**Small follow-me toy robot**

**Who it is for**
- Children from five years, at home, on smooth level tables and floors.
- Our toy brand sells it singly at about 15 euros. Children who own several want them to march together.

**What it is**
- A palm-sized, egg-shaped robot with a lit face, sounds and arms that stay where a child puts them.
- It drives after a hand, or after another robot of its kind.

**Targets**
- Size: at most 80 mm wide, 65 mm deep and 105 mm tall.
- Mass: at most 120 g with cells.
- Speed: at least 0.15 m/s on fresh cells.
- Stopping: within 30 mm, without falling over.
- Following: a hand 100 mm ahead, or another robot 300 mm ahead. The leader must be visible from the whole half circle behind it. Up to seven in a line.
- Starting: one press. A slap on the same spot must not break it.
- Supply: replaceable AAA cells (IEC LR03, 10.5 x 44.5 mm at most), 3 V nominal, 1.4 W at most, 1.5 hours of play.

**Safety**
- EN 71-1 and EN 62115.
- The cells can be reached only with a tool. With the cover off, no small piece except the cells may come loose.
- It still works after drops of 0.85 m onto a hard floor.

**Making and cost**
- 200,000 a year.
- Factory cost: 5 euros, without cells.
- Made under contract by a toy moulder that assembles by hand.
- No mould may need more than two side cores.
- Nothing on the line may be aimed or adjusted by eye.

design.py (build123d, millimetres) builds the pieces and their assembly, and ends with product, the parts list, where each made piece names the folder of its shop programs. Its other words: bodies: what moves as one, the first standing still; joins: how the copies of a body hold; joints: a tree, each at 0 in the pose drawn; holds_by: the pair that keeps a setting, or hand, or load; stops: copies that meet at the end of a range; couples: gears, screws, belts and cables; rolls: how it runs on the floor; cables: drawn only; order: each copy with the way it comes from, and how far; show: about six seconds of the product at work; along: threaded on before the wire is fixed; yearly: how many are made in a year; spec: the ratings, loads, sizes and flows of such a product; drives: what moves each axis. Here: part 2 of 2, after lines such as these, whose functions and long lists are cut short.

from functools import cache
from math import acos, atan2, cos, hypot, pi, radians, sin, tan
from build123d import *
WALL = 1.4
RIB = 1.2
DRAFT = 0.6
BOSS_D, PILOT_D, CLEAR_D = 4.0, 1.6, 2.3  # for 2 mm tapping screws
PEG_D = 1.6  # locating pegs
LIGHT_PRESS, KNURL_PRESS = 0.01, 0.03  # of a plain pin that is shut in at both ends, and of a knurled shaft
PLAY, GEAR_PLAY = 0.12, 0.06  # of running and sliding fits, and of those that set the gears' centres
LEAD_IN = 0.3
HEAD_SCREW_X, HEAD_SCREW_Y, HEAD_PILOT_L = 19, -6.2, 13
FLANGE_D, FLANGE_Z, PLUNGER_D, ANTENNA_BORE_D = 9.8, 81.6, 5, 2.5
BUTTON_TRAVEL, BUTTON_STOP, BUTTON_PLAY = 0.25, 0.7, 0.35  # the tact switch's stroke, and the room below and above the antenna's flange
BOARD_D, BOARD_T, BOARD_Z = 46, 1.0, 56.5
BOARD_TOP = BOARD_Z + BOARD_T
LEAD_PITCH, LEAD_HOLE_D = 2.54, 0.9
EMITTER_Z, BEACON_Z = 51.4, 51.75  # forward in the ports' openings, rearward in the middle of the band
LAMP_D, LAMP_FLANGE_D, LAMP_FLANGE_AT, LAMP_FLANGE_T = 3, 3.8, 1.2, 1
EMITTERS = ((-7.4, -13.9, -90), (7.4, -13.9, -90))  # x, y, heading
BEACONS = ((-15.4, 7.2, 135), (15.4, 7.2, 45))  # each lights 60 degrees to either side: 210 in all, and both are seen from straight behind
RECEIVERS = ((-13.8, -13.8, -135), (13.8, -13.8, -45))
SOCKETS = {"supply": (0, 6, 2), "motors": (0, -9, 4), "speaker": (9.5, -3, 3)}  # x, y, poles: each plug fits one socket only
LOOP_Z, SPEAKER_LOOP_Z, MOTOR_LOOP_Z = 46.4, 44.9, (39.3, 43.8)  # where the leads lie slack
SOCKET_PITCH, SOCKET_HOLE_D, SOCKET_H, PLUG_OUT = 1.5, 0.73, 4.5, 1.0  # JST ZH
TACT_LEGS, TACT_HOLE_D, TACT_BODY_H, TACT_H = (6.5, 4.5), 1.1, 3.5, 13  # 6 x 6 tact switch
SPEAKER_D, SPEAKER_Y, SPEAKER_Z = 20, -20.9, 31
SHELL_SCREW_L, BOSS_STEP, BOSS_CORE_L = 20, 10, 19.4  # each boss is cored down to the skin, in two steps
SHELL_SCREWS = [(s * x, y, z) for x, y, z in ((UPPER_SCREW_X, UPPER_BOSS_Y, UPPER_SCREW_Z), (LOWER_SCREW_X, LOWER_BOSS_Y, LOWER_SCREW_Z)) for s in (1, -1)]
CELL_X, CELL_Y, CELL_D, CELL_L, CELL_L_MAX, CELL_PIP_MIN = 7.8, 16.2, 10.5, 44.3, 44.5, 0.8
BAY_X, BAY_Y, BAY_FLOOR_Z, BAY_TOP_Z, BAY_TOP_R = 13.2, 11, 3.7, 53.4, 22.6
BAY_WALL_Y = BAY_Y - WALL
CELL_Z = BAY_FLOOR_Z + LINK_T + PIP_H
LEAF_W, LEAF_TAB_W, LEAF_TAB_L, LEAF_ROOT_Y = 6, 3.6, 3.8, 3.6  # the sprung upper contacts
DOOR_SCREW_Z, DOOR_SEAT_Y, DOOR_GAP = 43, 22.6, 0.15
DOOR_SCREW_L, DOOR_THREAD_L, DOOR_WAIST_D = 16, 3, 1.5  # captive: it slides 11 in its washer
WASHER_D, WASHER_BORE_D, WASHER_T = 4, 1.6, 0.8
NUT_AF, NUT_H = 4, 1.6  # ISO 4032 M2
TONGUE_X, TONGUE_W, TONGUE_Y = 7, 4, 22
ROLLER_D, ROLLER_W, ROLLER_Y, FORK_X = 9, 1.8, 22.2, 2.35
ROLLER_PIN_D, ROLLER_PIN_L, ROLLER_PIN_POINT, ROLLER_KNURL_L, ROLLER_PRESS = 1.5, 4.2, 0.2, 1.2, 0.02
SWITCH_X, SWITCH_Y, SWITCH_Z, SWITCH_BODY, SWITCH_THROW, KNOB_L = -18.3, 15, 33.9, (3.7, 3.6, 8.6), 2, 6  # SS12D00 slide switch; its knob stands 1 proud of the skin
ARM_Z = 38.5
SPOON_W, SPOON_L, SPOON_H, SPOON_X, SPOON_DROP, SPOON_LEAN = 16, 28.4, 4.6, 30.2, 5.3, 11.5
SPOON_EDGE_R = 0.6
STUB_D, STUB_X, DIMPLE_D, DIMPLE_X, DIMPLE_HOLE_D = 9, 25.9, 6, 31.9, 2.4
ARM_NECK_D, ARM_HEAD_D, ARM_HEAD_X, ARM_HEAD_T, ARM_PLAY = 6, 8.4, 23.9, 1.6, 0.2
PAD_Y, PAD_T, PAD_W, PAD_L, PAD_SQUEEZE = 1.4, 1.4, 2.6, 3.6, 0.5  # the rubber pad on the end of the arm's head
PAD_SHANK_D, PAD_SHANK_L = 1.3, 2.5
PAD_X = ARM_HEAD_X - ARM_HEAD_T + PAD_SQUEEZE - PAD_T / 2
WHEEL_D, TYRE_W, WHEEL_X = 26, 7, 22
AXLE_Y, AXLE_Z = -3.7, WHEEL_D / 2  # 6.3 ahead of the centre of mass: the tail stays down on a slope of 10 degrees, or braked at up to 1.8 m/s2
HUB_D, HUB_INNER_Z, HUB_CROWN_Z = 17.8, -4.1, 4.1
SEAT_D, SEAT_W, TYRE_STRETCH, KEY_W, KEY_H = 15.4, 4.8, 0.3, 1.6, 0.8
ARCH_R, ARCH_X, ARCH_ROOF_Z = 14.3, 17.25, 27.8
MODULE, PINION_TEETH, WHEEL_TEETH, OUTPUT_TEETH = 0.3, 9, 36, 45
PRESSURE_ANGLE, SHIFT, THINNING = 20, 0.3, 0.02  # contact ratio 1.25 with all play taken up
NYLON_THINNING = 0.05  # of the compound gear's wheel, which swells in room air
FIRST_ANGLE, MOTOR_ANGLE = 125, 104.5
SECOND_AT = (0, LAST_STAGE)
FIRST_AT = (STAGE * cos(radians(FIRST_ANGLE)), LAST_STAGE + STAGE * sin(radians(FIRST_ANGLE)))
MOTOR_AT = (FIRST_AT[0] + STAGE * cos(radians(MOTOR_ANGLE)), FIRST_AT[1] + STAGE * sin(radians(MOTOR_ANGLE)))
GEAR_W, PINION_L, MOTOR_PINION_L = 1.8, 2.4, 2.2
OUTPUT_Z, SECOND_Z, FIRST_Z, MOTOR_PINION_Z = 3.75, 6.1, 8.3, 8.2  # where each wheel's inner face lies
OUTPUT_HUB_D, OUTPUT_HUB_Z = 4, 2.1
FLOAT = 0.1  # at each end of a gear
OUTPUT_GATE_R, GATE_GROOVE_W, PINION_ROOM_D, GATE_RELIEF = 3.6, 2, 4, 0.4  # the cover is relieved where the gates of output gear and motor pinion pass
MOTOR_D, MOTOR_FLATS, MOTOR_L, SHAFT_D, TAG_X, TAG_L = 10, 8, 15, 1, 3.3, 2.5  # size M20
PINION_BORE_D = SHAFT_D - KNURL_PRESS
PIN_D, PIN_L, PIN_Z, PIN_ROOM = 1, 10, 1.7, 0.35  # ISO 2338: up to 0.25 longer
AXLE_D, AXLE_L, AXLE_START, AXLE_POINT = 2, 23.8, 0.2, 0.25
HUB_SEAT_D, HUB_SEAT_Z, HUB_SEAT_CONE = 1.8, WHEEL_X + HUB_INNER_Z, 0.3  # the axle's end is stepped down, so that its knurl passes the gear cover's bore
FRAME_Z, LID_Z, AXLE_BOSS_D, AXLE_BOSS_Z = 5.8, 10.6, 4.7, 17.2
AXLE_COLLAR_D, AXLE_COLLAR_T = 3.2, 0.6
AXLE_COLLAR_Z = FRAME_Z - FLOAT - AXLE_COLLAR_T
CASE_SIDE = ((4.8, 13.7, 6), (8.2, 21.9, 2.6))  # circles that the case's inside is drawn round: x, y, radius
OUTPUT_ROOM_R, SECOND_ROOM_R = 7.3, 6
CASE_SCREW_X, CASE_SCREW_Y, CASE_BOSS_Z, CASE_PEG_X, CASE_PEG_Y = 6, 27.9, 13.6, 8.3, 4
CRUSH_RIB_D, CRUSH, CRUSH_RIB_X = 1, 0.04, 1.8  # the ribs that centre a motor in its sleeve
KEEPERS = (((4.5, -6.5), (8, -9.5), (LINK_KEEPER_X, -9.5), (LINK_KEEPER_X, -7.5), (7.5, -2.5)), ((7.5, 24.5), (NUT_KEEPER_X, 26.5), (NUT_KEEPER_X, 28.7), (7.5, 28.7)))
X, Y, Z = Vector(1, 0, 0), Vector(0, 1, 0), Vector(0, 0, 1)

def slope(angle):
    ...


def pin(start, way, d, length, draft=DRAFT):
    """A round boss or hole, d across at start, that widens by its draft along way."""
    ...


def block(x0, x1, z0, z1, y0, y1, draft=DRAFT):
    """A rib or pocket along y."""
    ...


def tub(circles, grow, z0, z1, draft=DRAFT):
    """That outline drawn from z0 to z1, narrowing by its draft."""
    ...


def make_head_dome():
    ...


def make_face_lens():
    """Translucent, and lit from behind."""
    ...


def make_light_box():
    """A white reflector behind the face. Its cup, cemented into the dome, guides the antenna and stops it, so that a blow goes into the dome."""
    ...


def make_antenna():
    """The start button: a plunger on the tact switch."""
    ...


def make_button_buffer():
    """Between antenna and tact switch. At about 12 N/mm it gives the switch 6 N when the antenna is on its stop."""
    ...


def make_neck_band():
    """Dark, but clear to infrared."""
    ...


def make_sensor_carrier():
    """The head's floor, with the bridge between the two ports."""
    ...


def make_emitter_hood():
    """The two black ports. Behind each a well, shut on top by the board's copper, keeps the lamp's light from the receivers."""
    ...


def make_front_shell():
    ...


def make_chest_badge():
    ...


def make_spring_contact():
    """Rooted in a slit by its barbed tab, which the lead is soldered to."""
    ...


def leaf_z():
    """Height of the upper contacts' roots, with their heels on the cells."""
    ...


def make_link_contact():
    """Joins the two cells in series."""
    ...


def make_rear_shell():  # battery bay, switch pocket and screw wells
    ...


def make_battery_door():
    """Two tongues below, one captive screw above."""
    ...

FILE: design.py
def make_tail_roller():
    """Narrow and hard, so that it slides sideways in turns."""
    with BuildPart() as roller:
        Cylinder(ROLLER_D / 2, ROLLER_W)
        fillet(roller.edges().filter_by(GeomType.CIRCLE), 0.7)
        Hole((ROLLER_PIN_D + PLAY) / 2)
    return roller.part


def make_roller_pin():  # the crests of its knurl, which bite 0.1 deeper into the near cheek, are left off
    """Driven in flush, so that it stays when the door is off."""
    with BuildPart() as roller_pin:
        Cylinder(ROLLER_PIN_D / 2, ROLLER_PIN_L, align=(Align.CENTER, Align.CENTER, Align.MAX))
        chamfer(roller_pin.edges().group_by(Axis.Z)[0], ROLLER_PIN_POINT)
    return roller_pin.part


# ================================================================ arms and wheels: z points away from the body, y up
def rim_plane():
    return Plane((0, -SPOON_DROP, SPOON_X), x_dir=X, z_dir=(0, slope(SPOON_LEAN), 1))


@cache
def spoon(inset=0.0):
    """The arm's oval bowl, whose rim leans out toward the hand: half an ellipsoid, less a sliver for draft."""
    half_width, half_length, height = SPOON_W / 2 - inset, SPOON_L / 2 - inset, SPOON_H - inset
    ball = Solid.make_sphere(1, Plane((0, 0, 0), x_dir=-Z, z_dir=Y))
    whole = ball.transform_geometry(Matrix([[half_width, 0, 0, 0], [0, half_length, 0, -SPOON_DROP], [0, -half_length * slope(SPOON_LEAN), height + 0.3, SPOON_X - 0.3], [0, 0, 0, 1]]))
    return whole.split(rim_plane().offset(-0.1 if inset else 0))


def make_arm():
    with BuildPart() as arm:
        add(spoon())
        fillet(arm.faces().filter_by(GeomType.PLANE).edges(), SPOON_EDGE_R)
        add(spoon(WALL), mode=Mode.SUBTRACT)
        stub = pin((0, 0, STUB_X), Z, STUB_D, 10)
        add([stub & spoon(WALL / 2), stub.split(rim_plane().offset(0.3), Keep.BOTTOM)])
        # the neck that runs in the shells' seam, and its head
        add([pin((0, 0, ARM_HEAD_X), Z, ARM_NECK_D, STUB_X - ARM_HEAD_X, 0), pin((0, 0, ARM_HEAD_X), -Z, ARM_HEAD_D, ARM_HEAD_T, 0)])
        chamfer(arm.edges().group_by(Axis.Z)[0], LEAD_IN)
        add([pin((0, 0, DIMPLE_X), Z, DIMPLE_D, 5, 3), pin((0, 0, ARM_HEAD_X), Z, DIMPLE_HOLE_D, 12)], mode=Mode.SUBTRACT)
    return arm.part


def make_friction_pad():
    """Squeezed along the arm's axis: the arm stays where it is put, and stays in its half seat while the body is open."""
    with BuildPart() as pad:
        Box(PAD_W, PAD_L, PAD_T, align=(Align.CENTER, Align.MIN, Align.CENTER))
        chamfer(pad.edges().filter_by(Axis.Z).group_by(Axis.Y)[-1], LEAD_IN)
        chamfer(pad.edges().filter_by(Axis.X).group_by(Axis.Y)[0], PAD_SQUEEZE - 0.1)
        add(pin((0, PAD_L, 0), Y, PAD_SHANK_D, PAD_SHANK_L, 0))
        chamfer(pad.edges().group_by(Axis.Y)[-1], 0.2)
    return pad.part


def make_wheel_hub():
    r, seat_r, bore_r, half, end = HUB_D / 2, SEAT_D / 2, (HUB_SEAT_D - KNURL_PRESS) / 2, SEAT_W / 2, AXLE_START + AXLE_L - WHEEL_X
    with BuildPart() as hub:
        with BuildSketch(Plane.XZ):
            with BuildLine():
                crown = TangentArc((0, HUB_CROWN_Z), (r - 1, TYRE_W / 2 - 0.2), tangent=(1, 0))
                Polyline(crown @ 1, (r - 0.8, TYRE_W / 2), (r - 0.2, TYRE_W / 2), (r, TYRE_W / 2 - 0.3), (r, half), (seat_r, half), (seat_r, -half), (r, -half), (r, HUB_INNER_Z + 0.6), (r - 0.6, HUB_INNER_Z),
                         (seat_r - RIB + 0.1, HUB_INNER_Z), (seat_r - RIB, half - 0.2), (2.3, half), (2.2, HUB_INNER_Z - 0.4), (1.25, HUB_INNER_Z - 0.4), (bore_r, HUB_INNER_Z), (bore_r, end), (0, end), crown @ 0)
            make_face()
        revolve(axis=Axis.Z)
        with BuildSketch(Plane.XY.offset(half + 0.1)):  # spokes
            with PolarLocations(4.5, 3):
                Rectangle(5, RIB)
        extrude(amount=-SEAT_W - 0.6, taper=DRAFT)
        with PolarLocations(seat_r, 2):  # keys that drive the tyre
            Box(2 * KEY_H, KEY_W, SEAT_W)
    return hub.part


def make_tyre():
    crown_r, half, seat_r, rebate_r = WHEEL_D / 2 - TYRE_W / 2, TYRE_W / 2, (SEAT_D - TYRE_STRETCH) / 2, HUB_D / 2 + 0.03
    with BuildPart() as tyre:
        with BuildSketch(Plane.XZ):
            with BuildLine():
                tread = ThreePointArc((crown_r, half), (WHEEL_D / 2, 0), (crown_r, -half))
                Polyline(tread @ 1, (rebate_r, -half + 0.1), (rebate_r, -SEAT_W / 2), (seat_r, -SEAT_W / 2), (seat_r, SEAT_W / 2), (rebate_r, SEAT_W / 2), (rebate_r, half - 0.1), tread @ 0)
            make_face()
        revolve(axis=Axis.Z)
        with PolarLocations(SEAT_D / 2, 2):  # keyways
            Box(2 * KEY_H, KEY_W, SEAT_W, mode=Mode.SUBTRACT)
    return tyre.part


# ================================================================ drive unit
def teeth(count, shift, thinning=THINNING):
    """An involute spur gear's outline, with a tooth on +x."""
    alpha, pitch = radians(PRESSURE_ANGLE), MODULE * count / 2
    base, tip, root = pitch * cos(alpha), pitch + MODULE * (1 + shift), pitch - MODULE * (1.25 - shift)
    involute = lambda angle: tan(angle) - angle
    half = lambda r: (MODULE * (pi / 2 + 2 * shift * tan(alpha)) - thinning) / (2 * pitch) + involute(alpha) - involute(acos(min(base / r, 1)))
    at = lambda r, angle: Vector(r * cos(angle), r * sin(angle))
    start = max(base, root)
    radii = [start + (tip - start) * k / 3 for k in range(4)]
    edges = []
    for k in range(count):
        middle, following = 2 * pi * k / count, 2 * pi * (k + 1) / count
        for way in (-1, 1):
            edges.append(Edge.make_spline([at(r, middle + way * half(r)) for r in radii]))
            if start > root:
                edges.append(Edge.make_line(at(root, middle + way * half(start)), at(start, middle + way * half(start))))
        edges.append(Edge.make_three_point_arc(at(tip, middle - half(tip)), at(tip, middle), at(tip, middle + half(tip))))
        edges.append(Edge.make_three_point_arc(at(root, middle + half(start)), at(root, (middle + following) / 2), at(root, following - half(start))))
    return Face(Wire(edges))


def meshed(turn, count, toward, mate_count):
    """The angle at which a gear's mate stands, if the mate lies in the direction toward."""
    return toward + 180 + (180 - (turn - toward) * count) / mate_count


def make_motor_pinion():
    with BuildPart() as pinion:
        with BuildSketch():
            add(teeth(PINION_TEETH, SHIFT))
            Circle(PINION_BORE_D / 2, mode=Mode.SUBTRACT)
        extrude(amount=MOTOR_PINION_L)
    return pinion.part


def make_compound_gear():
    with BuildPart() as gear:
        with BuildSketch():
            add(teeth(WHEEL_TEETH, -SHIFT, NYLON_THINNING))
        extrude(amount=GEAR_W)
        with BuildSketch():
            add(teeth(PINION_TEETH, SHIFT))
        extrude(amount=-PINION_L)
        Hole((PIN_D + GEAR_PLAY) / 2)
    return gear.part


def make_output_gear():
    with BuildPart() as gear:
        with BuildSketch():
            add(teeth(OUTPUT_TEETH, -SHIFT))
        extrude(amount=GEAR_W)
        with BuildSketch(Plane.XY.offset(OUTPUT_HUB_Z - OUTPUT_Z)):
            Circle(OUTPUT_HUB_D / 2)
        extrude(amount=AXLE_COLLAR_Z - OUTPUT_HUB_Z)
        Hole((AXLE_D - KNURL_PRESS) / 2)
        seat = (0, 0, AXLE_COLLAR_Z - OUTPUT_Z)  # for the axle's collar
        add([pin(seat, Z, AXLE_COLLAR_D + PLAY, GEAR_W, 0), pin(seat, -Z, AXLE_D + LEAD_IN, LEAD_IN, -45)], mode=Mode.SUBTRACT)
    return gear.part


def axle_profile():
    """Radius and height of each corner, from the inner end."""
    r, seat_r, collar_r, collar, step = AXLE_D / 2, HUB_SEAT_D / 2, AXLE_COLLAR_D / 2, AXLE_COLLAR_Z - AXLE_START, HUB_SEAT_Z - AXLE_START
    return [(0, 0), (r - AXLE_POINT, 0), (r, AXLE_POINT), (r, collar), (collar_r, collar), (collar_r, collar + AXLE_COLLAR_T), (r, collar + AXLE_COLLAR_T),
            (r, step - HUB_SEAT_CONE), (seat_r, step), (seat_r, AXLE_L - AXLE_POINT), (seat_r - AXLE_POINT, AXLE_L), (0, AXLE_L)]


def make_axle():  # knurled under the output gear and under the hub; the crests, which bite 0.1 deeper a side, are left off
    """Its collar stops the output gear, backs the axle while the wheel is pressed on, and meets the gear cover when the wheel is pulled."""
    with BuildPart() as axle:
        with BuildSketch(Plane.XZ):
            Polygon(*axle_profile(), align=None)
        revolve(axis=Axis.Z)
    return axle.part


def case_circles(lowest):
    return [lowest, *CASE_SIDE, *((-x, y, r) for x, y, r in CASE_SIDE[::-1])]


def case_ear(side):
    """Circles round a screw ear on top of the case."""
    return [(side * CASE_SCREW_X, CASE_SCREW_Y, 2.2), (side * CASE_SCREW_X - 1.7, CASE_SCREW_Y - 2.7, 0.5), (side * CASE_SCREW_X + 1.7, CASE_SCREW_Y - 2.7, 0.5)]


def motor_outline(grow=0.0):
    with BuildSketch() as can:
        Circle(MOTOR_D / 2 + grow)
        Rectangle(2 * MOTOR_D, MOTOR_FLATS + 2 * grow, mode=Mode.INTERSECT)
    return can.sketch.face()


def motor_sleeve():
    """Half the room for a motor; six ribs without draft grip its can."""
    flat_y, round_x = (MOTOR_FLATS + CRUSH_RIB_D) / 2 - CRUSH, (MOTOR_D + CRUSH_RIB_D) / 2 - CRUSH
    ribs = [(side * x, y, 0) for side in (1, -1) for x, y in ((round_x, 0), (CRUSH_RIB_X, flat_y), (CRUSH_RIB_X, -flat_y))]
    room = Solid.make_loft([motor_outline(PLAY / 2 + z * slope(DRAFT)).outer_wire().moved(Pos(Z=z)) for z in (0, FRAME_Z)], ruled=True)
    return room - [pin(at, Z, CRUSH_RIB_D, FRAME_Z, 0) for at in ribs]


def make_gear_frame():
    """The gear case's centre plate: both motors' sleeves and, on each face, the seats of one gear train."""
    circles, web, sleeve_y = case_circles((0, 0, OUTPUT_ROOM_R)), WALL / 2, MOTOR_AT[1] - MOTOR_FLATS / 2 - RIB
    with BuildPart() as half:
        add([tub(circles, RIB + 0.05, 0, FRAME_Z), *(tub(case_ear(side), 0.05, 0, FRAME_Z) for side in (1, -1))])
        add(tub(circles, 0, FRAME_Z, web).split(Plane((0, sleeve_y, 0), z_dir=(0, -1, slope(DRAFT)))), mode=Mode.SUBTRACT)
        add(pin((0, 0, OUTPUT_HUB_Z - FLOAT), -Z, 4.4, OUTPUT_HUB_Z - FLOAT))
        add(pin((*SECOND_AT, SECOND_Z - PINION_L - FLOAT), -Z, 3, SECOND_Z - PINION_L - FLOAT))
        add(pin((*FIRST_AT, FRAME_Z), -Z, 3.2, FRAME_Z))
        for side in (1, -1):
            add([pin((side * CASE_PEG_X, CASE_PEG_Y, FRAME_Z), -Z, 3.1, FRAME_Z), pin((side * CASE_PEG_X, CASE_PEG_Y, FRAME_Z), Z, PEG_D, RIB, -3)])
            add([Pos(side * MOTOR_AT[0], MOTOR_AT[1]) * motor_sleeve(), pin((side * CASE_SCREW_X, CASE_SCREW_Y, 0), Z, CLEAR_D - 0.1, FRAME_Z)], mode=Mode.SUBTRACT)
        add([pin((0, 0, 0), Z, AXLE_D + GEAR_PLAY, 3, 0), *(pin((*at, PIN_Z), Z, PIN_D - LIGHT_PRESS, 5, 0) for at in (FIRST_AT, SECOND_AT))], mode=Mode.SUBTRACT)
    with BuildPart() as frame:
        add([half.part, half.part.rotate(Axis.Y, 180)])
        with BuildSketch():  # keepers that stop the link contact and the door's nut from being pushed out; the upper one also holds the unit upright
            for keeper in KEEPERS:
                Polygon(*keeper, align=None)
        extrude(amount=web, both=True)
    return frame.part


def make_gear_cover():
    """Either side of the gear case: it holds the pins' ends, the motors endwise, and the axle's outer bearing."""
    plate_z, top_z, pocket = FRAME_Z + RIB, LID_Z + RIB, case_circles((*SECOND_AT, SECOND_ROOM_R))
    with BuildPart() as cover:
        add([tub(case_circles((0, 0, OUTPUT_ROOM_R)), RIB, FRAME_Z, plate_z, 0), tub(case_ear(-1), 0, FRAME_Z, plate_z, 0)])
        add([tub(pocket, RIB - 0.05, plate_z, top_z), tub(case_ear(1), 0, FRAME_Z, CASE_BOSS_Z)])
        add(pin((0, 0, AXLE_BOSS_Z), -Z, AXLE_BOSS_D, AXLE_BOSS_Z - plate_z))
        with BuildSketch(Plane.XY.offset(plate_z)):  # shoulders against the shells
            Rectangle(8.6, WALL)
        extrude(amount=ARCH_X - RIB - 0.15 - plate_z, taper=DRAFT)
        add(tub(pocket, 0, FRAME_Z, LID_Z), mode=Mode.SUBTRACT)
        for side in (1, -1):  # motor stops
            with BuildSketch(Plane.XY.offset(LID_Z)):
                with Locations((side * MOTOR_AT[0], MOTOR_AT[1] + MOTOR_FLATS / 2 - 0.4)):
                    Rectangle(RIB, 2.2)
            extrude(amount=MOTOR_L / 2 + FLOAT - LID_Z, taper=DRAFT)
        # thrust faces of the two compound gears, and caps over the pins
        add(pin((*FIRST_AT, FIRST_Z + GEAR_W + FLOAT), Z, 2.8, 0.5, 0))
        add(pin((SECOND_AT[0] + 1.3, SECOND_AT[1] - 1.9, SECOND_Z + GEAR_W + FLOAT), Z, 1.6, LID_Z - SECOND_Z - GEAR_W))
        add([pin((*at, top_z), Z, 3.2, 1.15, -10) for at in (FIRST_AT, SECOND_AT)])
        add([pin((*at, PIN_Z + PIN_L + PIN_ROOM), -Z, PIN_D + 0.04, 2, 0) for at in (FIRST_AT, SECOND_AT)], mode=Mode.SUBTRACT)
        add(pin((0, 0, AXLE_BOSS_Z), -Z, AXLE_D + GEAR_PLAY, AXLE_BOSS_Z - FRAME_Z), mode=Mode.SUBTRACT)
        # room for what is left of the gates: a pocket over the motor's pinion, and a groove over the output gear
        add(pin((*MOTOR_AT, LID_Z), Z, PINION_ROOM_D, GATE_RELIEF, 0), mode=Mode.SUBTRACT)
        with BuildSketch(Plane.XY.offset(FRAME_Z)):
            Circle(OUTPUT_GATE_R + GATE_GROOVE_W / 2)
            Circle(OUTPUT_GATE_R - GATE_GROOVE_W / 2, mode=Mode.SUBTRACT)
        extrude(amount=GATE_RELIEF, mode=Mode.SUBTRACT)
        with BuildSketch(Plane.XY.offset(LID_Z)):  # window for the other motor's leads
            with Locations((-MOTOR_AT[0], MOTOR_AT[1])):
                RectangleRounded(8.6, 4, 1)
        extrude(amount=RIB, mode=Mode.SUBTRACT)
        add([pin((side * CASE_PEG_X, CASE_PEG_Y, FRAME_Z), Z, PEG_D + 0.15, RIB, 0) for side in (1, -1)], mode=Mode.SUBTRACT)
        add([pin((-CASE_SCREW_X, CASE_SCREW_Y, FRAME_Z), Z, CLEAR_D, RIB, 0), pin((CASE_SCREW_X, CASE_SCREW_Y, FRAME_Z), Z, PILOT_D, CASE_BOSS_Z - FRAME_Z, -DRAFT)], mode=Mode.SUBTRACT)
    return cover.part


# ================================================================ bought parts
def make_motor():
    with BuildPart() as motor:
        with BuildSketch():
            add(motor_outline())
        extrude(amount=MOTOR_L / 2, both=True)
        add([pin((0, 0, MOTOR_L / 2), Z, 4, 0.6, 0), pin((0, 0, -MOTOR_L / 2), -Z, 3, 0.5, 0)])
        with BuildSketch(Plane.XY.offset(-MOTOR_L / 2)):
            with GridLocations(2 * TAG_X, 0, 2, 1):
                Rectangle(0.3, 1.5)
        extrude(amount=-TAG_L)
        add(pin((0, 0, -MOTOR_L / 2 + 1), Z, SHAFT_D + 0.06, MOTOR_L, 0), mode=Mode.SUBTRACT)
    return motor.part


def make_motor_shaft():  # its knurl under the pinion is left off
    with BuildPart() as shaft:
        add(pin((0, 0, -MOTOR_L / 2 + 1.05), Z, SHAFT_D, MOTOR_PINION_Z + MOTOR_PINION_L + MOTOR_L / 2 - 1.05, 0))
    return shaft.part


def make_motor_capacitor():
    with BuildPart() as capacitor:
        Cylinder(1.1, 3.8, rotation=(0, 90, 0))
        fillet(capacitor.edges().filter_by(GeomType.CIRCLE), 0.6)
        Cylinder(0.25, 2 * TAG_X - 0.3, rotation=(0, 90, 0))
    return capacitor.part


def make_dowel(d, length):
    with BuildPart() as dowel:
        Cylinder(d / 2, length, align=(Align.CENTER, Align.CENTER, Align.MIN))
        chamfer(dowel.edges().filter_by(GeomType.CIRCLE), d / 10)
    return dowel.part


def make_screw(length, head_d=3.8, head_h=1.66, point=1.6, tip_d=0.4):
    """A 2 mm pan-head screw with a cross recess."""
    with BuildPart() as screw:
        with BuildSketch(Plane.XZ):
            Polygon((0, -length), (tip_d / 2, -length), (1, point - length), (1, 0), (head_d / 2, 0), (head_d / 2, 0.8), (head_d / 2 - 0.2, 1.3), (1.25, head_h), (0, head_h), align=None)
        revolve(axis=Axis.Z)
        with BuildSketch(Plane.XY.offset(head_h)):
            Rectangle(2, 0.5)
            Rectangle(0.5, 2)
        extrude(amount=-1, mode=Mode.SUBTRACT)
    return screw.part


def make_door_screw():
    """Threaded at its tip only: the waist slides in the retaining washer, which the thread cannot pass."""
    with BuildPart() as screw:
        add(make_screw(DOOR_SCREW_L, 4, 1.6, 0.24, 1.5))
        with BuildSketch():
            Circle(1.1)
            Circle(DOOR_WAIST_D / 2, mode=Mode.SUBTRACT)
        extrude(amount=DOOR_THREAD_L - DOOR_SCREW_L, mode=Mode.SUBTRACT)
    return screw.part


def make_door_washer():
    with BuildPart() as washer:
        with BuildSketch():
            Circle(WASHER_D / 2)
            Circle(WASHER_BORE_D / 2, mode=Mode.SUBTRACT)
        extrude(amount=WASHER_T)
    return washer.part


def make_door_nut():
    with BuildPart() as nut:
        with BuildSketch():
            RegularPolygon(NUT_AF / 2, 6, major_radius=False)
            Circle(1, mode=Mode.SUBTRACT)
        extrude(amount=NUT_H)
    return nut.part


def make_cell():
    with BuildPart() as cell:
        Cylinder(10.3 / 2, CELL_L - 1.2, align=(Align.CENTER, Align.CENTER, Align.MIN))
        fillet(cell.edges().filter_by(GeomType.CIRCLE), 0.5)
        Cylinder(3.7 / 2, CELL_L, align=(Align.CENTER, Align.CENTER, Align.MIN))
    return cell.part


def make_speaker():
    with BuildPart() as speaker:
        with BuildSketch(Plane.XZ):
            Polygon((0, 0.4), (4, 1), (SPEAKER_D / 2 - 1.2, 0.4), (SPEAKER_D / 2 - 1.2, 0), (SPEAKER_D / 2, 0), (SPEAKER_D / 2, 2), (5.5, 2.2), (5.5, 4), (0, 4), align=None)
        revolve(axis=Axis.Z)
        with Locations((2, -7.5, 2.4), (-2, -7.5, 2.4)):
            Box(2, 2, 1.2)
    return speaker.part


def make_power_switch():
    """Its face is z = 0, and its knob slides along y."""
    width, height, length = SWITCH_BODY
    with BuildPart() as switch:
        Box(width, length, height, align=(Align.CENTER, Align.CENTER, Align.MAX))
        with Locations((0, 0, -height)):
            with GridLocations(0, LEAD_PITCH, 1, 3):
                Box(0.3, 0.8, 3, align=(Align.CENTER, Align.CENTER, Align.MAX))
        Box(1.6, 1.5 + SWITCH_THROW, 0.5, align=(Align.CENTER, Align.CENTER, Align.MAX), mode=Mode.SUBTRACT)
        with Locations((0, 0, -0.5)):
            Box(2.7, 4.6 + SWITCH_THROW, 1.1, align=(Align.CENTER, Align.CENTER, Align.MAX), mode=Mode.SUBTRACT)
    return switch.part


def make_power_knob():
    with BuildPart() as knob:
        with Locations((0, 0, -1.05)):
            Box(2.6, 4.4, 1)
            Box(1.5, 1.5, KNOB_L + 1.05, align=(Align.CENTER, Align.CENTER, Align.MIN))
    return knob.part


def make_tact_switch():
    with BuildPart() as switch:
        Box(6, 6, TACT_BODY_H, align=(Align.CENTER, Align.CENTER, Align.MIN))
        with Locations((0, 0, -0.2)):
            with GridLocations(*TACT_LEGS, 2, 2):
                Cylinder(0.45, 4)
        add([pin((0, 0, 2 - BUTTON_TRAVEL), Z, 4.4, 1 + BUTTON_TRAVEL, 0), pin((0, 0, 2), Z, 3.6, 2, 0)], mode=Mode.SUBTRACT)
    return switch.part


def make_tact_stem():
    with BuildPart() as stem:
        add([pin((0, 0, 2), Z, 4.3, 1, 0), pin((0, 0, 3), Z, 3.5, TACT_H - 3, -0.8)])
    return stem.part


def make_lamp(z, length, domed):
    """A 3 mm lamp that looks along +x at height z under the board, its leads bent up through it."""
    drop, body_x = z - BOARD_Z, LAMP_FLANGE_AT + LAMP_FLANGE_T
    with BuildPart() as lamp:
        add([pin((LAMP_FLANGE_AT, 0, drop), X, LAMP_FLANGE_D, LAMP_FLANGE_T, 0), pin((body_x, 0, drop), X, LAMP_D, length, 0)])
        if domed:
            with Locations((body_x + length, 0, drop)):
                Sphere(LAMP_D / 2, rotation=(0, 90, 0))
        for y in (LEAD_PITCH / 2, -LEAD_PITCH / 2):
            add([block(-0.25, 1.3, drop - 0.25, drop + 0.25, y - 0.25, y + 0.25, 0), pin((0, y, drop), Z, 0.7, BOARD_T + 0.8 - drop, 0)])
    return lamp.part


def make_emitter():
    return make_lamp(EMITTER_Z, 2.7, True)


def make_beacon_lamp():
    return make_lamp(BEACON_Z, 2.85, False)


def make_receiver():
    """A Minimold receiver that hangs from the board and looks along +x."""
    with BuildPart() as receiver:
        with Locations((0.4, 0, -0.05)):
            Box(3, 5.4, 6.35, align=(Align.CENTER, Align.CENTER, Align.MAX))
        with Locations((1.9, 0, -4.2)):
            Sphere(1.9, rotation=(0, 90, 0))
        add([pin((0, k * LEAD_PITCH, -0.5), Z, 0.7, BOARD_T + 1.3, 0) for k in (-1, 0, 1)])
    return receiver.part


def pole_places(poles):
    return [(k - (poles - 1) / 2) * SOCKET_PITCH for k in range(poles)]


def plug_outline(poles, play):
    with BuildSketch() as keyed:
        Rectangle(poles * SOCKET_PITCH + 0.5 + play, 2.3 + play)
        with Locations((0, 1.2)):
            Rectangle(1 + play, 0.6 + play)
    return keyed.sketch.face()


def make_socket(poles=2):
    with BuildPart() as socket:
        Box((poles + 1) * SOCKET_PITCH, 3.5, SOCKET_H, align=(Align.CENTER, Align.CENTER, Align.MAX))
        extrude(plug_outline(poles, 0).moved(Pos(Z=-SOCKET_H)), SOCKET_H - 1.2, mode=Mode.SUBTRACT)
        add([pin((x, 0, 0), Z, 0.55, BOARD_T + 0.8, 0) for x in pole_places(poles)])
    return socket.part


def make_plug(poles=2):
    with BuildPart() as plug:
        extrude(plug_outline(poles, 0.02).moved(Pos(Z=-SOCKET_H)), SOCKET_H - 1.2)
        with Locations((0, 0, -SOCKET_H - 0.05)):
            Box((poles + 1) * SOCKET_PITCH, 2.4, PLUG_OUT - 0.05, align=(Align.CENTER, Align.CENTER, Align.MAX))
            Box(poles * SOCKET_PITCH + 0.4, 2.2, 0.2)
    return plug.part


def lead_holes():
    """Where the leads of the parts that are pieces of their own pass the board: x, y, diameter."""
    across = lambda x, y, heading, by: (x - by * sin(radians(heading)), y + by * cos(radians(heading)), LEAD_HOLE_D)
    return [*(across(*e, k * LEAD_PITCH / 2) for e in EMITTERS + BEACONS for k in (1, -1)), *(across(*r, k * LEAD_PITCH) for r in RECEIVERS for k in (-1, 0, 1)),
            *((x + by, y, SOCKET_HOLE_D) for x, y, poles in SOCKETS.values() for by in pole_places(poles)),
            *((i * TACT_LEGS[0] / 2, k * TACT_LEGS[1] / 2, TACT_HOLE_D) for i in (1, -1) for k in (1, -1))]


def fixing_holes():
    return [(side * HEAD_SCREW_X, HEAD_SCREW_Y, 2.2) for side in (1, -1)]


def make_main_board():
    """Controller, motor driver, infrared and sound stages, and the face's three lamps."""
    with BuildPart() as board:
        with BuildSketch():
            Circle(BOARD_D / 2)
            for x, y, d in lead_holes() + fixing_holes():
                with Locations((x, y)):
                    Circle(d / 2, mode=Mode.SUBTRACT)
        extrude(amount=BOARD_T)
    return board.part


def on_side(side, y, z):
    """The frame of what stands out of the robot's left (1) or right (-1) side: z outward, y up."""
    return Plane((0, y, z), x_dir=Y * side, z_dir=X * side).location


def facing(at, way):
    return Plane(at, x_dir=X, z_dir=way).location


SIDES = {"left": 1, "right": -1}
TRAINS = [on_side(side, AXLE_Y, AXLE_Z) for side in SIDES.values()]
SECOND_TURN = meshed(0, OUTPUT_TEETH, 90, PINION_TEETH)
FIRST_TURN = meshed(SECOND_TURN, WHEEL_TEETH, FIRST_ANGLE, PINION_TEETH)
MOTOR_TURN = meshed(FIRST_TURN, WHEEL_TEETH, MOTOR_ANGLE, PINION_TEETH)
LEAF_Z = leaf_z()

if __name__ == "__main__":
    arm, pad, hub, tyre, cover, cell, contact = make_arm(), make_friction_pad(), make_wheel_hub(), make_tyre(), make_gear_cover(), make_cell(), make_spring_contact()
    motor, shaft, capacitor, pinion = make_motor(), make_motor_shaft(), make_motor_capacitor(), make_motor_pinion()
    compound, output, axle, gear_pin = make_compound_gear(), make_output_gear(), make_axle(), make_dowel(PIN_D, PIN_L)
    shell_screw, head_screw, case_screw = make_screw(SHELL_SCREW_L), make_screw(10), make_screw(20)
    emitter, beacon, receiver = make_emitter(), make_beacon_lamp(), make_receiver()
    supply_at, motors_at, speaker_at = [Pos(x, y, BOARD_Z) for x, y, _ in SOCKETS.values()]
    assembly = Compound(children=[
        Location() * make_rear_shell(),  # Rear shell-1
        Location() * make_front_shell(),  # Front shell-1
        Location() * make_chest_badge(),  # Chest badge-1
        Location() * make_battery_door(),  # Battery door-1
        Location() * make_head_dome(),  # Head dome-1
        Location() * make_face_lens(),  # Face lens-1
        Location() * make_light_box(),  # Light box-1
        Location() * make_antenna(),  # Antenna-1
        Pos(Z=BOARD_TOP + TACT_H) * make_button_buffer(),  # Button buffer-1
        Location() * make_neck_band(),  # Neck band-1
        Location() * make_sensor_carrier(),  # Sensor carrier-1
        Location() * make_emitter_hood(),  # Emitter hood-1
        *[on_side(side, 0, ARM_Z) * arm for side in SIDES.values()],  # Arm
        *[Plane((side * PAD_X, PAD_Y, ARM_Z), x_dir=-Z, z_dir=X).location * pad for side in SIDES.values()],  # Friction pad
        *[train * Pos(Z=WHEEL_X) * hub for train in TRAINS],  # Wheel hub
        *[train * Pos(Z=WHEEL_X) * tyre for train in TRAINS],  # Tyre
        TRAINS[0] * make_gear_frame(),  # Gear frame-1
        *[train * cover for train in TRAINS],  # Gear cover
        *[train * Pos(*MOTOR_AT) * motor for train in TRAINS],  # Motor
        *[train * Pos(*MOTOR_AT) * shaft for train in TRAINS],  # Motor shaft
        *[train * Pos(*MOTOR_AT, -MOTOR_L / 2 - 1.9) * capacitor for train in TRAINS],  # Motor capacitor

        *[train * Pos(*MOTOR_AT, MOTOR_PINION_Z) * Rot(Z=MOTOR_TURN) * pinion for train in TRAINS],  # Motor pinion
        *[train * Pos(*at, z) * Rot(Z=turn) * compound for train in TRAINS for at, z, turn in ((FIRST_AT, FIRST_Z, FIRST_TURN), (SECOND_AT, SECOND_Z, SECOND_TURN))],  # Compound gear
        *[train * Pos(*at, PIN_Z) * gear_pin for train in TRAINS for at in (FIRST_AT, SECOND_AT)],  # Gear pin
        *[train * Pos(Z=OUTPUT_Z) * output for train in TRAINS],  # Output gear
        *[train * Pos(Z=AXLE_START) * axle for train in TRAINS],  # Axle
        *[train * Pos(-CASE_SCREW_X, CASE_SCREW_Y, FRAME_Z + RIB) * case_screw for train in TRAINS],  # Case screw
        on_side(1, ROLLER_Y, ROLLER_D / 2) * make_tail_roller(),  # Tail roller-1
        on_side(1, ROLLER_Y, ROLLER_D / 2) * Pos(Z=FORK_X) * make_roller_pin(),  # Roller pin-1
        Pos(-CELL_X, CELL_Y, CELL_Z) * cell,  # Cell-1
        Pos(CELL_X, CELL_Y, CELL_Z + CELL_L) * Rot(X=180) * cell,  # Cell-2
        *[Pos(x, LEAF_ROOT_Y, LEAF_Z) * contact for x in (-CELL_X, CELL_X)],  # Spring contact
        Pos(0, BAY_WALL_Y, BAY_FLOOR_Z) * make_link_contact(),  # Link contact-1
        facing((0, DOOR_SEAT_Y + RIB, DOOR_SCREW_Z), Y) * make_door_screw(),  # Door screw-1
        facing((0, DOOR_SEAT_Y - WASHER_T, DOOR_SCREW_Z), Y) * make_door_washer(),  # Door washer-1
        facing((0, BAY_WALL_Y - NUT_H, DOOR_SCREW_Z), Y) * make_door_nut(),  # Door nut-1
        facing((SWITCH_X, SWITCH_Y, SWITCH_Z), Y) * make_power_switch(),  # Power switch-1
        facing((SWITCH_X, SWITCH_Y, SWITCH_Z - SWITCH_THROW / 2), Y) * make_power_knob(),  # Power knob-1
        facing((0, SPEAKER_Y, SPEAKER_Z), Y) * make_speaker(),  # Speaker-1
        *[facing((x, y + RIB, z), Y) * shell_screw for x, y, z in SHELL_SCREWS],  # Shell screw
        *[facing((side * HEAD_SCREW_X, HEAD_SCREW_Y, BOARD_Z - RIB), -Z) * head_screw for side in (1, -1)],  # Head screw
        Pos(Z=BOARD_Z) * make_main_board(),  # Main board-1
        Pos(Z=BOARD_TOP) * make_tact_switch(),  # Tact switch-1
        Pos(Z=BOARD_TOP) * make_tact_stem(),  # Tact stem-1
        *[Pos(x, y, BOARD_Z) * Rot(Z=heading) * emitter for x, y, heading in EMITTERS],  # IR emitter
        *[Pos(x, y, BOARD_Z) * Rot(Z=heading) * beacon for x, y, heading in BEACONS],  # Beacon lamp
        *[Pos(x, y, BOARD_Z) * Rot(Z=heading) * receiver for x, y, heading in RECEIVERS],  # IR receiver
        supply_at * make_socket(),  # Socket-1
        supply_at * make_plug(),  # Plug-1
        motors_at * make_socket(SOCKETS["motors"][2]),  # Motor socket-1
        motors_at * make_plug(SOCKETS["motors"][2]),  # Motor plug-1
        speaker_at * make_socket(SOCKETS["speaker"][2]),  # Speaker socket-1
        speaker_at * make_plug(SOCKETS["speaker"][2]),  # Speaker plug-1
    ])

PINK, BLACK = "#d4566f plastic", "black plastic"
MOTOR_NAME = "brushed DC motor M20, 3 V 0.4 W, 12000 rpm, 0.5 A at stall, knurled shaft"
RATIO = (WHEEL_TEETH / PINION_TEETH) ** 2 * OUTPUT_TEETH / PINION_TEETH


def made(name, material, finish, **more):
    return {name: {"folder": name.lower().replace(" ", "_"), "material": material, "finish": finish, **more}}


def bought(name, sold_as, material, finish, grams, **more):
    return {name: {"bought": sold_as, "material": material, "finish": finish, "grams": grams, **more}}


def copies(name, count):
    return [f"{name}-{k + 1}" for k in range(count)]


def put(names, way=None, travel=30, **more):
    return {"put": [names] if isinstance(names, str) else names, **({"from": list(way), "travel": travel} if way else {}), **more}


def train_point(side, at, z=0):
    """A point of one side's gear train, in the robot's frame."""
    return [side * z, AXLE_Y + side * at[0], AXLE_Z + at[1]]


def lead(colour, d, *points):
    return {"d": d, "finish": f"{colour} plastic", "through": [["body", list(at), list(way)] for at, way in points]}


def plug_end(socket, pole):
    x, y, poles = SOCKETS[socket]
    return (x + pole_places(poles)[pole], y, BOARD_Z - SOCKET_H - PLUG_OUT), Z


def half_turn(start, way, end):
    """A half circle that leaves start along way and comes back at end."""
    start, end = Vector(start), Vector(end)
    return (start, way), ((start + end) / 2 + way * (end - start).length / 2, (end - start).normalized()), (end, -way)


def motor_lead(side, tag, lane, pole):
    """From a tag, out through the other cover's window, across the gear case in a lane, and back to its plug."""
    x, y, z = train_point(side, (MOTOR_AT[0] + tag * TAG_X, MOTOR_AT[1]), -MOTOR_L / 2 - TAG_L)
    across, (low, high) = X * side, MOTOR_LOOP_Z
    if lane > 0:  # the rearmost climbs over the case's keeper, and turns in plan
        slack = [((side * 4, lane, high), across), *half_turn((side * 6, lane, high), across, (side * 6, -1.2, high))]
    else:
        slack = half_turn((side * 8, lane, low), across, (side * 8, lane, high))
    return lead("red" if tag > 0 else "blue", 0.7, ((x, y, z), -across), *half_turn((-side * 13.6, lane, z), -across, (-side * 13.6, lane, low)), *slack, plug_end("motors", pole))


def supply_loop(side):
    """The last of a supply lead: a slack loop under the deck."""
    return (((side * 13.5, -5, LOOP_Z), -Y), *half_turn((side * 13.5, -15.5, LOOP_Z), -Y, (side * 4.8, -15.5, LOOP_Z)), ((side * 4.8, -7, LOOP_Z), Y), ((side * 0.8, 1.5, LOOP_Z), Y),
            plug_end("supply", side > 0))


def speaker_lead(side):
    """One of a pair that lies in two slack turns."""
    x, back_x = 7.5 - side * 0.45, 13.2 + side * 0.45
    return lead("white", 0.7, ((side * 2, SPEAKER_Y + 2.6, SPEAKER_Z + 8.5), Z), ((-x, -11, SPEAKER_LOOP_Z), Y), *half_turn((-x, -1.5, SPEAKER_LOOP_Z), Y, (x, -1.5, SPEAKER_LOOP_Z)),
                *half_turn((x, -11, SPEAKER_LOOP_Z), -Y, (back_x, -11, SPEAKER_LOOP_Z)), plug_end("speaker", side + 1))


def gear_steps(k, out):
    """Loads one side of the gear case."""
    return [put([f"Gear pin-{2 * k - 1}", f"Gear pin-{2 * k}"], out, 12), put(f"@axle {k}", out, 12), put(f"Compound gear-{2 * k}", out, 22), put(f"Compound gear-{2 * k - 1}", out, 22)]


TAB_Y, SWITCH_TAG_Y = LEAF_ROOT_Y - LEAF_TAB_L + 0.4, SWITCH_Y - SWITCH_BODY[1] - 2.7
SOCKET_COPIES, PLUG_COPIES = ["Socket-1", "Motor socket-1", "Speaker socket-1"], ["Plug-1", "Motor plug-1", "Speaker plug-1"]
LAMP_COPIES = copies("IR emitter", 2) + copies("Beacon lamp", 2)
BODIES, JOINTS, COUPLES, DRIVES, JOINS = {"body": ["Rear shell-1"]}, [], [], [], []
for k, (name, side) in enumerate(SIDES.items(), 1):
    first, second, way = f"Compound gear-{2 * k - 1}", f"Compound gear-{2 * k}", [1, 0, 0]
    BODIES |= {f"{name} wheel": [f"Axle-{k}", f"Output gear-{k}", f"Wheel hub-{k}", f"Tyre-{k}"], f"{name} second gear": [second], f"{name} first gear": [first],
               f"{name} rotor": [f"Motor shaft-{k}", f"Motor pinion-{k}"], f"{name} arm": [f"Arm-{k}"]}
    JOINTS += [{"name": f"{name} {part}", "type": "hinge", "on": "body", "moves": f"{name} {part}", "at": train_point(side, at, z), "axis": way}
               for part, at, z in (("wheel", (0, 0), WHEEL_X), ("second gear", SECOND_AT, SECOND_Z), ("first gear", FIRST_AT, FIRST_Z), ("rotor", MOTOR_AT, MOTOR_L / 2))]
    JOINTS += [{"name": f"{name} shoulder", "type": "hinge", "on": "body", "moves": f"{name} arm", "at": [side * STUB_X, 0, ARM_Z], "axis": way, "holds_by": [f"Friction pad-{k}", f"Arm-{k}"]}]
    COUPLES += [{"follows": f"{name} second gear", "drive": f"{name} wheel", "ratio": -OUTPUT_TEETH / PINION_TEETH, "between": [second, f"Output gear-{k}"]},
                {"follows": f"{name} first gear", "drive": f"{name} second gear", "ratio": -WHEEL_TEETH / PINION_TEETH, "between": [first, second]},
                {"follows": f"{name} rotor", "drive": f"{name} first gear", "ratio": -WHEEL_TEETH / PINION_TEETH, "between": [f"Motor pinion-{k}", first]}]
    # 0.12 mN m at 0.15 A, through three stages of 90 % each. The peak is that at the driver's limit of 0.17 A (35 mN m without it); the tyre slips at 4 mN m
    DRIVES += [{"joint": f"{name} wheel", "by": [f"Motor-{k}", f"Motor shaft-{k}"], "rated": 0.007, "peak": 0.0085, "speed": 12000 / RATIO * 6, "brake": False}]
    JOINS += [[f"Motor pinion-{k}", f"Motor shaft-{k}", "press"], [f"Output gear-{k}", f"Axle-{k}", "press"], [f"Wheel hub-{k}", f"Axle-{k}", "press"], [f"Tyre-{k}", f"Wheel hub-{k}", "press"],
              [f"Motor-{k}", "Gear frame-1", "press"], [f"Motor capacitor-{k}", f"Motor-{k}", "solder"], [f"Spring contact-{k}", "Rear shell-1", "press"], [f"Friction pad-{k}", "Rear shell-1", "press"]]

product = {
    "name": "Follow-me droid toy robot",
    "yearly": 200000,
    "pieces": {
        **made("Rear shell", "ABS", PINK), **made("Front shell", "ABS", PINK), **made("Battery door", "ABS", PINK), **made("Chest badge", "ABS", "#d8d8d4 plastic"),
        **made("Head dome", "ABS", PINK), **made("Face lens", "PC", "#101014 translucent plastic"), **made("Light box", "ABS", "white plastic"), **made("Antenna", "ABS", BLACK),
        **made("Neck band", "PC", "#2a2022 translucent plastic"), **made("Sensor carrier", "ABS", PINK), **made("Emitter hood", "PA6", BLACK), **made("Arm", "ABS", BLACK),
        **made("Wheel hub", "ABS", PINK), **made("Tyre", "TPE", "black rubber"), **made("Friction pad", "TPE", "black rubber"), **made("Button buffer", "TPE", "black rubber"),
        **made("Tail roller", "acetal (POM)", BLACK), **made("Roller pin", "cold-heading steel C10C", "nickel"),
        **made("Gear frame", "acetal (POM)", "light grey plastic"), **made("Gear cover", "acetal (POM)", "light grey plastic"),
        **made("Motor pinion", "PA6", "white plastic"), **made("Compound gear", "PA6", "white plastic"), **made("Output gear", "acetal (POM)", "white plastic"),
        **made("Axle", "cold-heading steel C10C", "nickel"), **made("Main board", "FR4", "green"),
        **made("Spring contact", "stainless spring steel 301", "nickel", flexible=True), **made("Link contact", "steel DC01", "nickel"),
        "Gear pin": {"bought": "ISO2338 1x10"}, "Cell": {"bought": "CELL AAA", "grams": 11.5},
        "Shell screw": {"bought": "TAPPING 2x20"}, "Head screw": {"bought": "TAPPING 2x10"}, "Case screw": {"bought": "TAPPING 2x20"},
        **bought("Door screw", "captive pan-head screw M2 x 16, waist 1.5", "steel", "zinc steel", 0.35,
                 threads=[{"male": True, "d": 2, "pitch": 0.4, "from": [0, 0, DOOR_THREAD_L - DOOR_SCREW_L], "to": [0, 0, -DOOR_SCREW_L]}]),
        **bought("Door washer", "nylon retaining washer for M2, 1.6 x 4 x 0.8", "PA6", "white plastic", 0.01, flexible=True), "Door nut": {"bought": "ISO4032 M2"},
        **bought("Motor", MOTOR_NAME, "steel", "zinc steel", 5), **bought("Motor shaft", MOTOR_NAME, "steel", "steel", 0.1),
        **bought("Motor capacitor", "ceramic capacitor 100 nF 50 V, axial", "ceramic", "yellow plastic", 0.1),
        **bought("Speaker", "film speaker 20 mm, 16 ohm 0.5 W", "steel", "zinc steel", 2.4),
        **bought("Power switch", "slide switch SS12D00G6, 50 V 0.5 A", "steel", "zinc steel", 0.3), **bought("Power knob", "slide switch SS12D00G6, 50 V 0.5 A", "acetal", BLACK, 0.05),
        **bought("Tact switch", "tact switch 6 x 6 x 13, 1.6 N, 12 V 50 mA", "PA6", BLACK, 0.3), **bought("Tact stem", "tact switch 6 x 6 x 13, 1.6 N, 12 V 50 mA", "PA6", BLACK, 0.1),
        **bought("IR emitter", "infrared LED 3 mm, 940 nm, half angle 20 degrees, 1.3 V forward, 50 mA 0.08 W", "epoxy", "#303848 plastic", 0.12),
        **bought("Beacon lamp", "infrared LED 3 mm flat top, 940 nm, half angle 60 degrees, 1.3 V forward, 50 mA 0.08 W", "epoxy", "#303848 plastic", 0.12),
        **bought("IR receiver", "infrared receiver TSOP93338, 38 kHz, 2.0 to 3.6 V", "epoxy", BLACK, 0.3),
        **bought("Socket", "JST ZH header B2B-ZR, 2 poles, 1 A", "PA6", "white plastic", 0.1), **bought("Plug", "JST ZH plug ZHR-2, 2 poles, 1 A", "PA6", "white plastic", 0.1),
        **bought("Motor socket", "JST ZH header B4B-ZR, 4 poles, 1 A", "PA6", "white plastic", 0.15), **bought("Motor plug", "JST ZH plug ZHR-4, 4 poles, 1 A", "PA6", "white plastic", 0.15),
        **bought("Speaker socket", "JST ZH header B3B-ZR, 3 poles, 1 A", "PA6", "white plastic", 0.12), **bought("Speaker plug", "JST ZH plug ZHR-3, 3 poles, 1 A", "PA6", "white plastic", 0.12),
    },
    # The antenna's buffer only stands on the switch's stem; the antenna can be lifted by BUTTON_PLAY, and pushed on to BUTTON_STOP: one body
    "bodies": {**BODIES, "tail roller": ["Tail roller-1"], "button": ["Antenna-1", "Button buffer-1", "Tact stem-1"], "power knob": ["Power knob-1"]},
    "joins": [
        # The gear pins are only a light fit; what keeps them is being shut in at both ends: press
        *JOINS, *([p, "Gear frame-1", "press"] for p in copies("Gear pin", 4)),
        *([p, "Main board-1", "solder"] for p in ("Tact switch-1", *LAMP_COPIES, *copies("IR receiver", 2), *SOCKET_COPIES)),
        *([p, s, "press"] for p, s in zip(PLUG_COPIES, SOCKET_COPIES)),  # held by their contacts' friction, and pulled off by hand: press
        ["Emitter hood-1", "Sensor carrier-1", "glue"], ["Chest badge-1", "Front shell-1", "glue"], ["Speaker-1", "Front shell-1", "glue"],
        ["Light box-1", "Head dome-1", "glue"], ["Face lens-1", "Head dome-1", "glue"], ["Button buffer-1", "Antenna-1", "press"],
        ["Sensor carrier-1", "Rear shell-1", "snap"], ["Roller pin-1", "Rear shell-1", "press"],
        ["Door washer-1", "Battery door-1", "press"],  # only until the screw is driven through it; from then on the screw's waist keeps it
        ["Door nut-1", "Rear shell-1", "press"], ["Link contact-1", "Rear shell-1", "press"],  # pushed in lightly, and trapped by the gear frame's keepers: press
    ],
    "joints": [
        *JOINTS,
        {"name": "tail roller", "type": "hinge", "on": "body", "moves": "tail roller", "at": [0, ROLLER_Y, ROLLER_D / 2], "axis": [1, 0, 0]},
        {"name": "button", "type": "slide", "on": "body", "moves": "button", "at": [0, 0, FLANGE_Z], "axis": [0, 0, -1], "range": [0, BUTTON_TRAVEL], "holds_by": ["Tact stem-1", "Tact switch-1"]},
        {"name": "power", "type": "slide", "on": "body", "moves": "power knob", "at": [SWITCH_X, SWITCH_Y, SWITCH_Z], "axis": [0, 0, 1], "range": [0, SWITCH_THROW], "holds_by": ["Power knob-1", "Power switch-1"]},
    ],
    "stops": [
        *({"joint": "button", "at": at, "between": ["Tact stem-1", "Tact switch-1"]} for at in (0, BUTTON_TRAVEL)),
        *({"joint": "power", "at": at, "between": ["Power knob-1", "Power switch-1"]} for at in (0, SWITCH_THROW)),
    ],
    "couples": COUPLES,
    "drives": DRIVES,
    "rolls": {"along": [0, -1, 0], "wheels": [["left wheel", "Tyre-1"], ["right wheel", "Tyre-2"], ["tail roller", "Tail roller-1"]]},
    # One rail: 3 V from two AAA cells, through the slide switch (0.5 A) in the positive lead to J1 (28 AWG), then the resettable fuse F1 (holds 0.5 A, against a short circuit)
    # and Q12, which blocks reversed cells. At most 0.46 A: 0.17 for each motor, a mean of 0.08 for the speaker and of 0.04 for the rest.
    # On the board are the controller U1 (from 1.8 V), the face lamps, the button, the emitters and beacon lamps (pulses of 30 mA through 47 ohm each; Q1 forward, Q2 rearward),
    # and the receivers behind 47 ohm (from 2.0 V). With 0.75 ohm in cells and fuse these work down to 1.2 V a cell at that most, and to 1.13 V at the 0.3 A of play.
    # Q4 cuts the receivers' supply and puts U4 to sleep: the toy then takes about 10 uA, and the button wakes it.
    # The beacon shines in the receivers' own room, so it is sent in a time slot in which they are not read.
    # Left and right motor: 0.15 A at their rating, from the two bridges of U4 by J2 (30 AWG). U4 limits each to 0.2 V / 1.2 ohm = 0.17 A,
    # so that a held wheel leaves 0.17 W in its 0.4 W motor. No brakes or encoders. Speaker: transistor Q3, by J3.
    # The slide switch cuts everything. With its inputs low (at rest, on reset, at the button's stop) or without supply U4 lets the motors coast, at about 1 m/s2.
    # U1's program, which is not drawn, must ramp each start, stop and reversal over RAMP_SECONDS, and never short a motor: an unramped reversal topples the robot.
    # Between pulses U1 reads the voltage that each coasting motor generates, and holds it to 2.1 V, which is SPEED_CAP.
    # For this each motor lead also runs from J2 through 10 kilohm to a pin of U1, which ties one lead of the motor to ground while it reads the other.
    # The leads to the plugs are 50 to 80 long, so that they are plugged in with head and front shell lying beside the body.
    # Each lead is soldered to its tag and relieved there by a dab of glue, which is left off
    "cables": [
        lead("red", 0.8, ((-CELL_X, TAB_Y, LEAF_Z), -Z), ((-10.4, 3.6, 46), Y - X), ((-13.1, 6.9, 40.5), -Z), ((SWITCH_X, SWITCH_TAG_Y, SWITCH_Z + LEAD_PITCH), -X)),
        lead("red", 0.8, ((SWITCH_X, SWITCH_TAG_Y, SWITCH_Z), X), ((-13.1, 8.6, 38.5), Z), ((-11.5, 4, 44.6), -Y), *supply_loop(-1)),
        lead("black", 0.8, ((CELL_X, TAB_Y, LEAF_Z), -Z), *supply_loop(1)),
        motor_lead(1, -1, -13.2, 3), motor_lead(1, 1, -5.4, 2), motor_lead(-1, 1, -2.4, 0), motor_lead(-1, -1, 5.6, 1),
        speaker_lead(1), speaker_lead(-1),
    ],
    "order": [
        *({"group": f"motor {k}", "steps": [put([f"Motor-{k}", f"Motor shaft-{k}"]), put(f"Motor pinion-{k}", X * side, 6), put(f"Motor capacitor-{k}", -X * side, 6)]} for k, side in enumerate(SIDES.values(), 1)),
        *({"group": f"axle {k}", "steps": [put(f"Axle-{k}"), put(f"Output gear-{k}", -X * side, 8)]} for k, side in enumerate(SIDES.values(), 1)),
        *({"group": f"wheel {k}", "steps": [put(f"Wheel hub-{k}"), put(f"Tyre-{k}", X * side, 10)]} for k, side in enumerate(SIDES.values(), 1)),
        {"group": "drive unit", "steps": [
            put("Gear frame-1"), put("@motor 1", X, 25), put("@motor 2", -X, 25), *gear_steps(1, X), put("Gear cover-1", X, 22), *gear_steps(2, -X), put("Gear cover-2", -X, 22),
            put("Case screw-1", X, 22), put("Case screw-2", -X, 22), put("@wheel 1", X, 10), put("@wheel 2", -X, 10)]},
        {"group": "board", "steps": [put("Main board-1"), put(["Tact switch-1", "Tact stem-1"], Z, 6), put(copies("IR receiver", 2), -Z, 6), put(SOCKET_COPIES, -Z, 6)]},
        {"group": "dome", "steps": [put("Head dome-1"), put("Antenna-1", -Z, 42), put("Button buffer-1", -Z, 24), put("Face lens-1", -Z), put("Light box-1", -Z, 32)]},
        # The head is stacked upright on the carrier, which aims the four lamps while they are soldered. The plugs hang on their leads, and go in while it lies beside the body
        {"group": "head", "steps": [
            put("Sensor carrier-1"), put("Emitter hood-1", path=[[0, 4, 0], [0, 0.3, 0.4], [0, 1, 0], [0, 0, 10]]), put(LAMP_COPIES, Z, 10), put("@board", Z, 12), put("Neck band-1", Z, 24),
            put("@dome", Z, 22), put(copies("Head screw", 2), -Z), put(PLUG_COPIES, -Z, 18)]},
        {"group": "door", "steps": [put("Battery door-1"), put("Door washer-1", -Y, 10)]},
        {"group": "front", "steps": [put("Front shell-1"), put("Chest badge-1", -Y, 12), put("Speaker-1", Y)]},
        # The rear shell lies on its back: the drive unit rests in its tongues, the pads grip the arms, and the head snaps on
        put("Rear shell-1"), put("Link contact-1", -Y, 20), put(copies("Spring contact", 2), Y), put("Door nut-1", -Y, 12), put(["Power switch-1", "Power knob-1"], -Y, 22),
        put("Tail roller-1", Y, 15), put("Roller pin-1", X), put("@drive unit", -Y),
        put(copies("Friction pad", 2), -Y, 10), put(copies("Arm", 2), -Y, 12), put("@head", Z, 20), put("@front", -Y, 35), put(copies("Shell screw", 4), Y, 35),
        put(copies("Cell", 2), Y, 20), put("@door", turn={"at": [0, TONGUE_Y + 2, BAY_FLOOR_Z], "axis": [1, 0, 0], "angle": -12}, path=[[0, 0.5, 2.2], [0, 20, 4]]), put("Door screw-1", Y, 22),
    ],
    "show": [
        {"move": {"power": SWITCH_THROW}, "seconds": 0.3}, {"move": {"button": BUTTON_TRAVEL}, "seconds": 0.2}, {"move": {"button": 0}, "light": True, "seconds": 0.3},
        {"move": {"left shoulder": -60, "right shoulder": 60}, "seconds": 0.7}, {"move": {"roll": 200}, "seconds": 1.5},
        {"move": {"left shoulder": 60, "right shoulder": -60}, "seconds": 0.8}, {"move": {"roll": 0}, "seconds": 1.5}, {"move": {"left shoulder": 0, "right shoulder": 0}, "seconds": 0.6},
    ],
    "spec": {"size": [71, 55, 93.5], "grams": 105, "volts": 3, "watts": 1.4, "run_hours": 1.5},
}
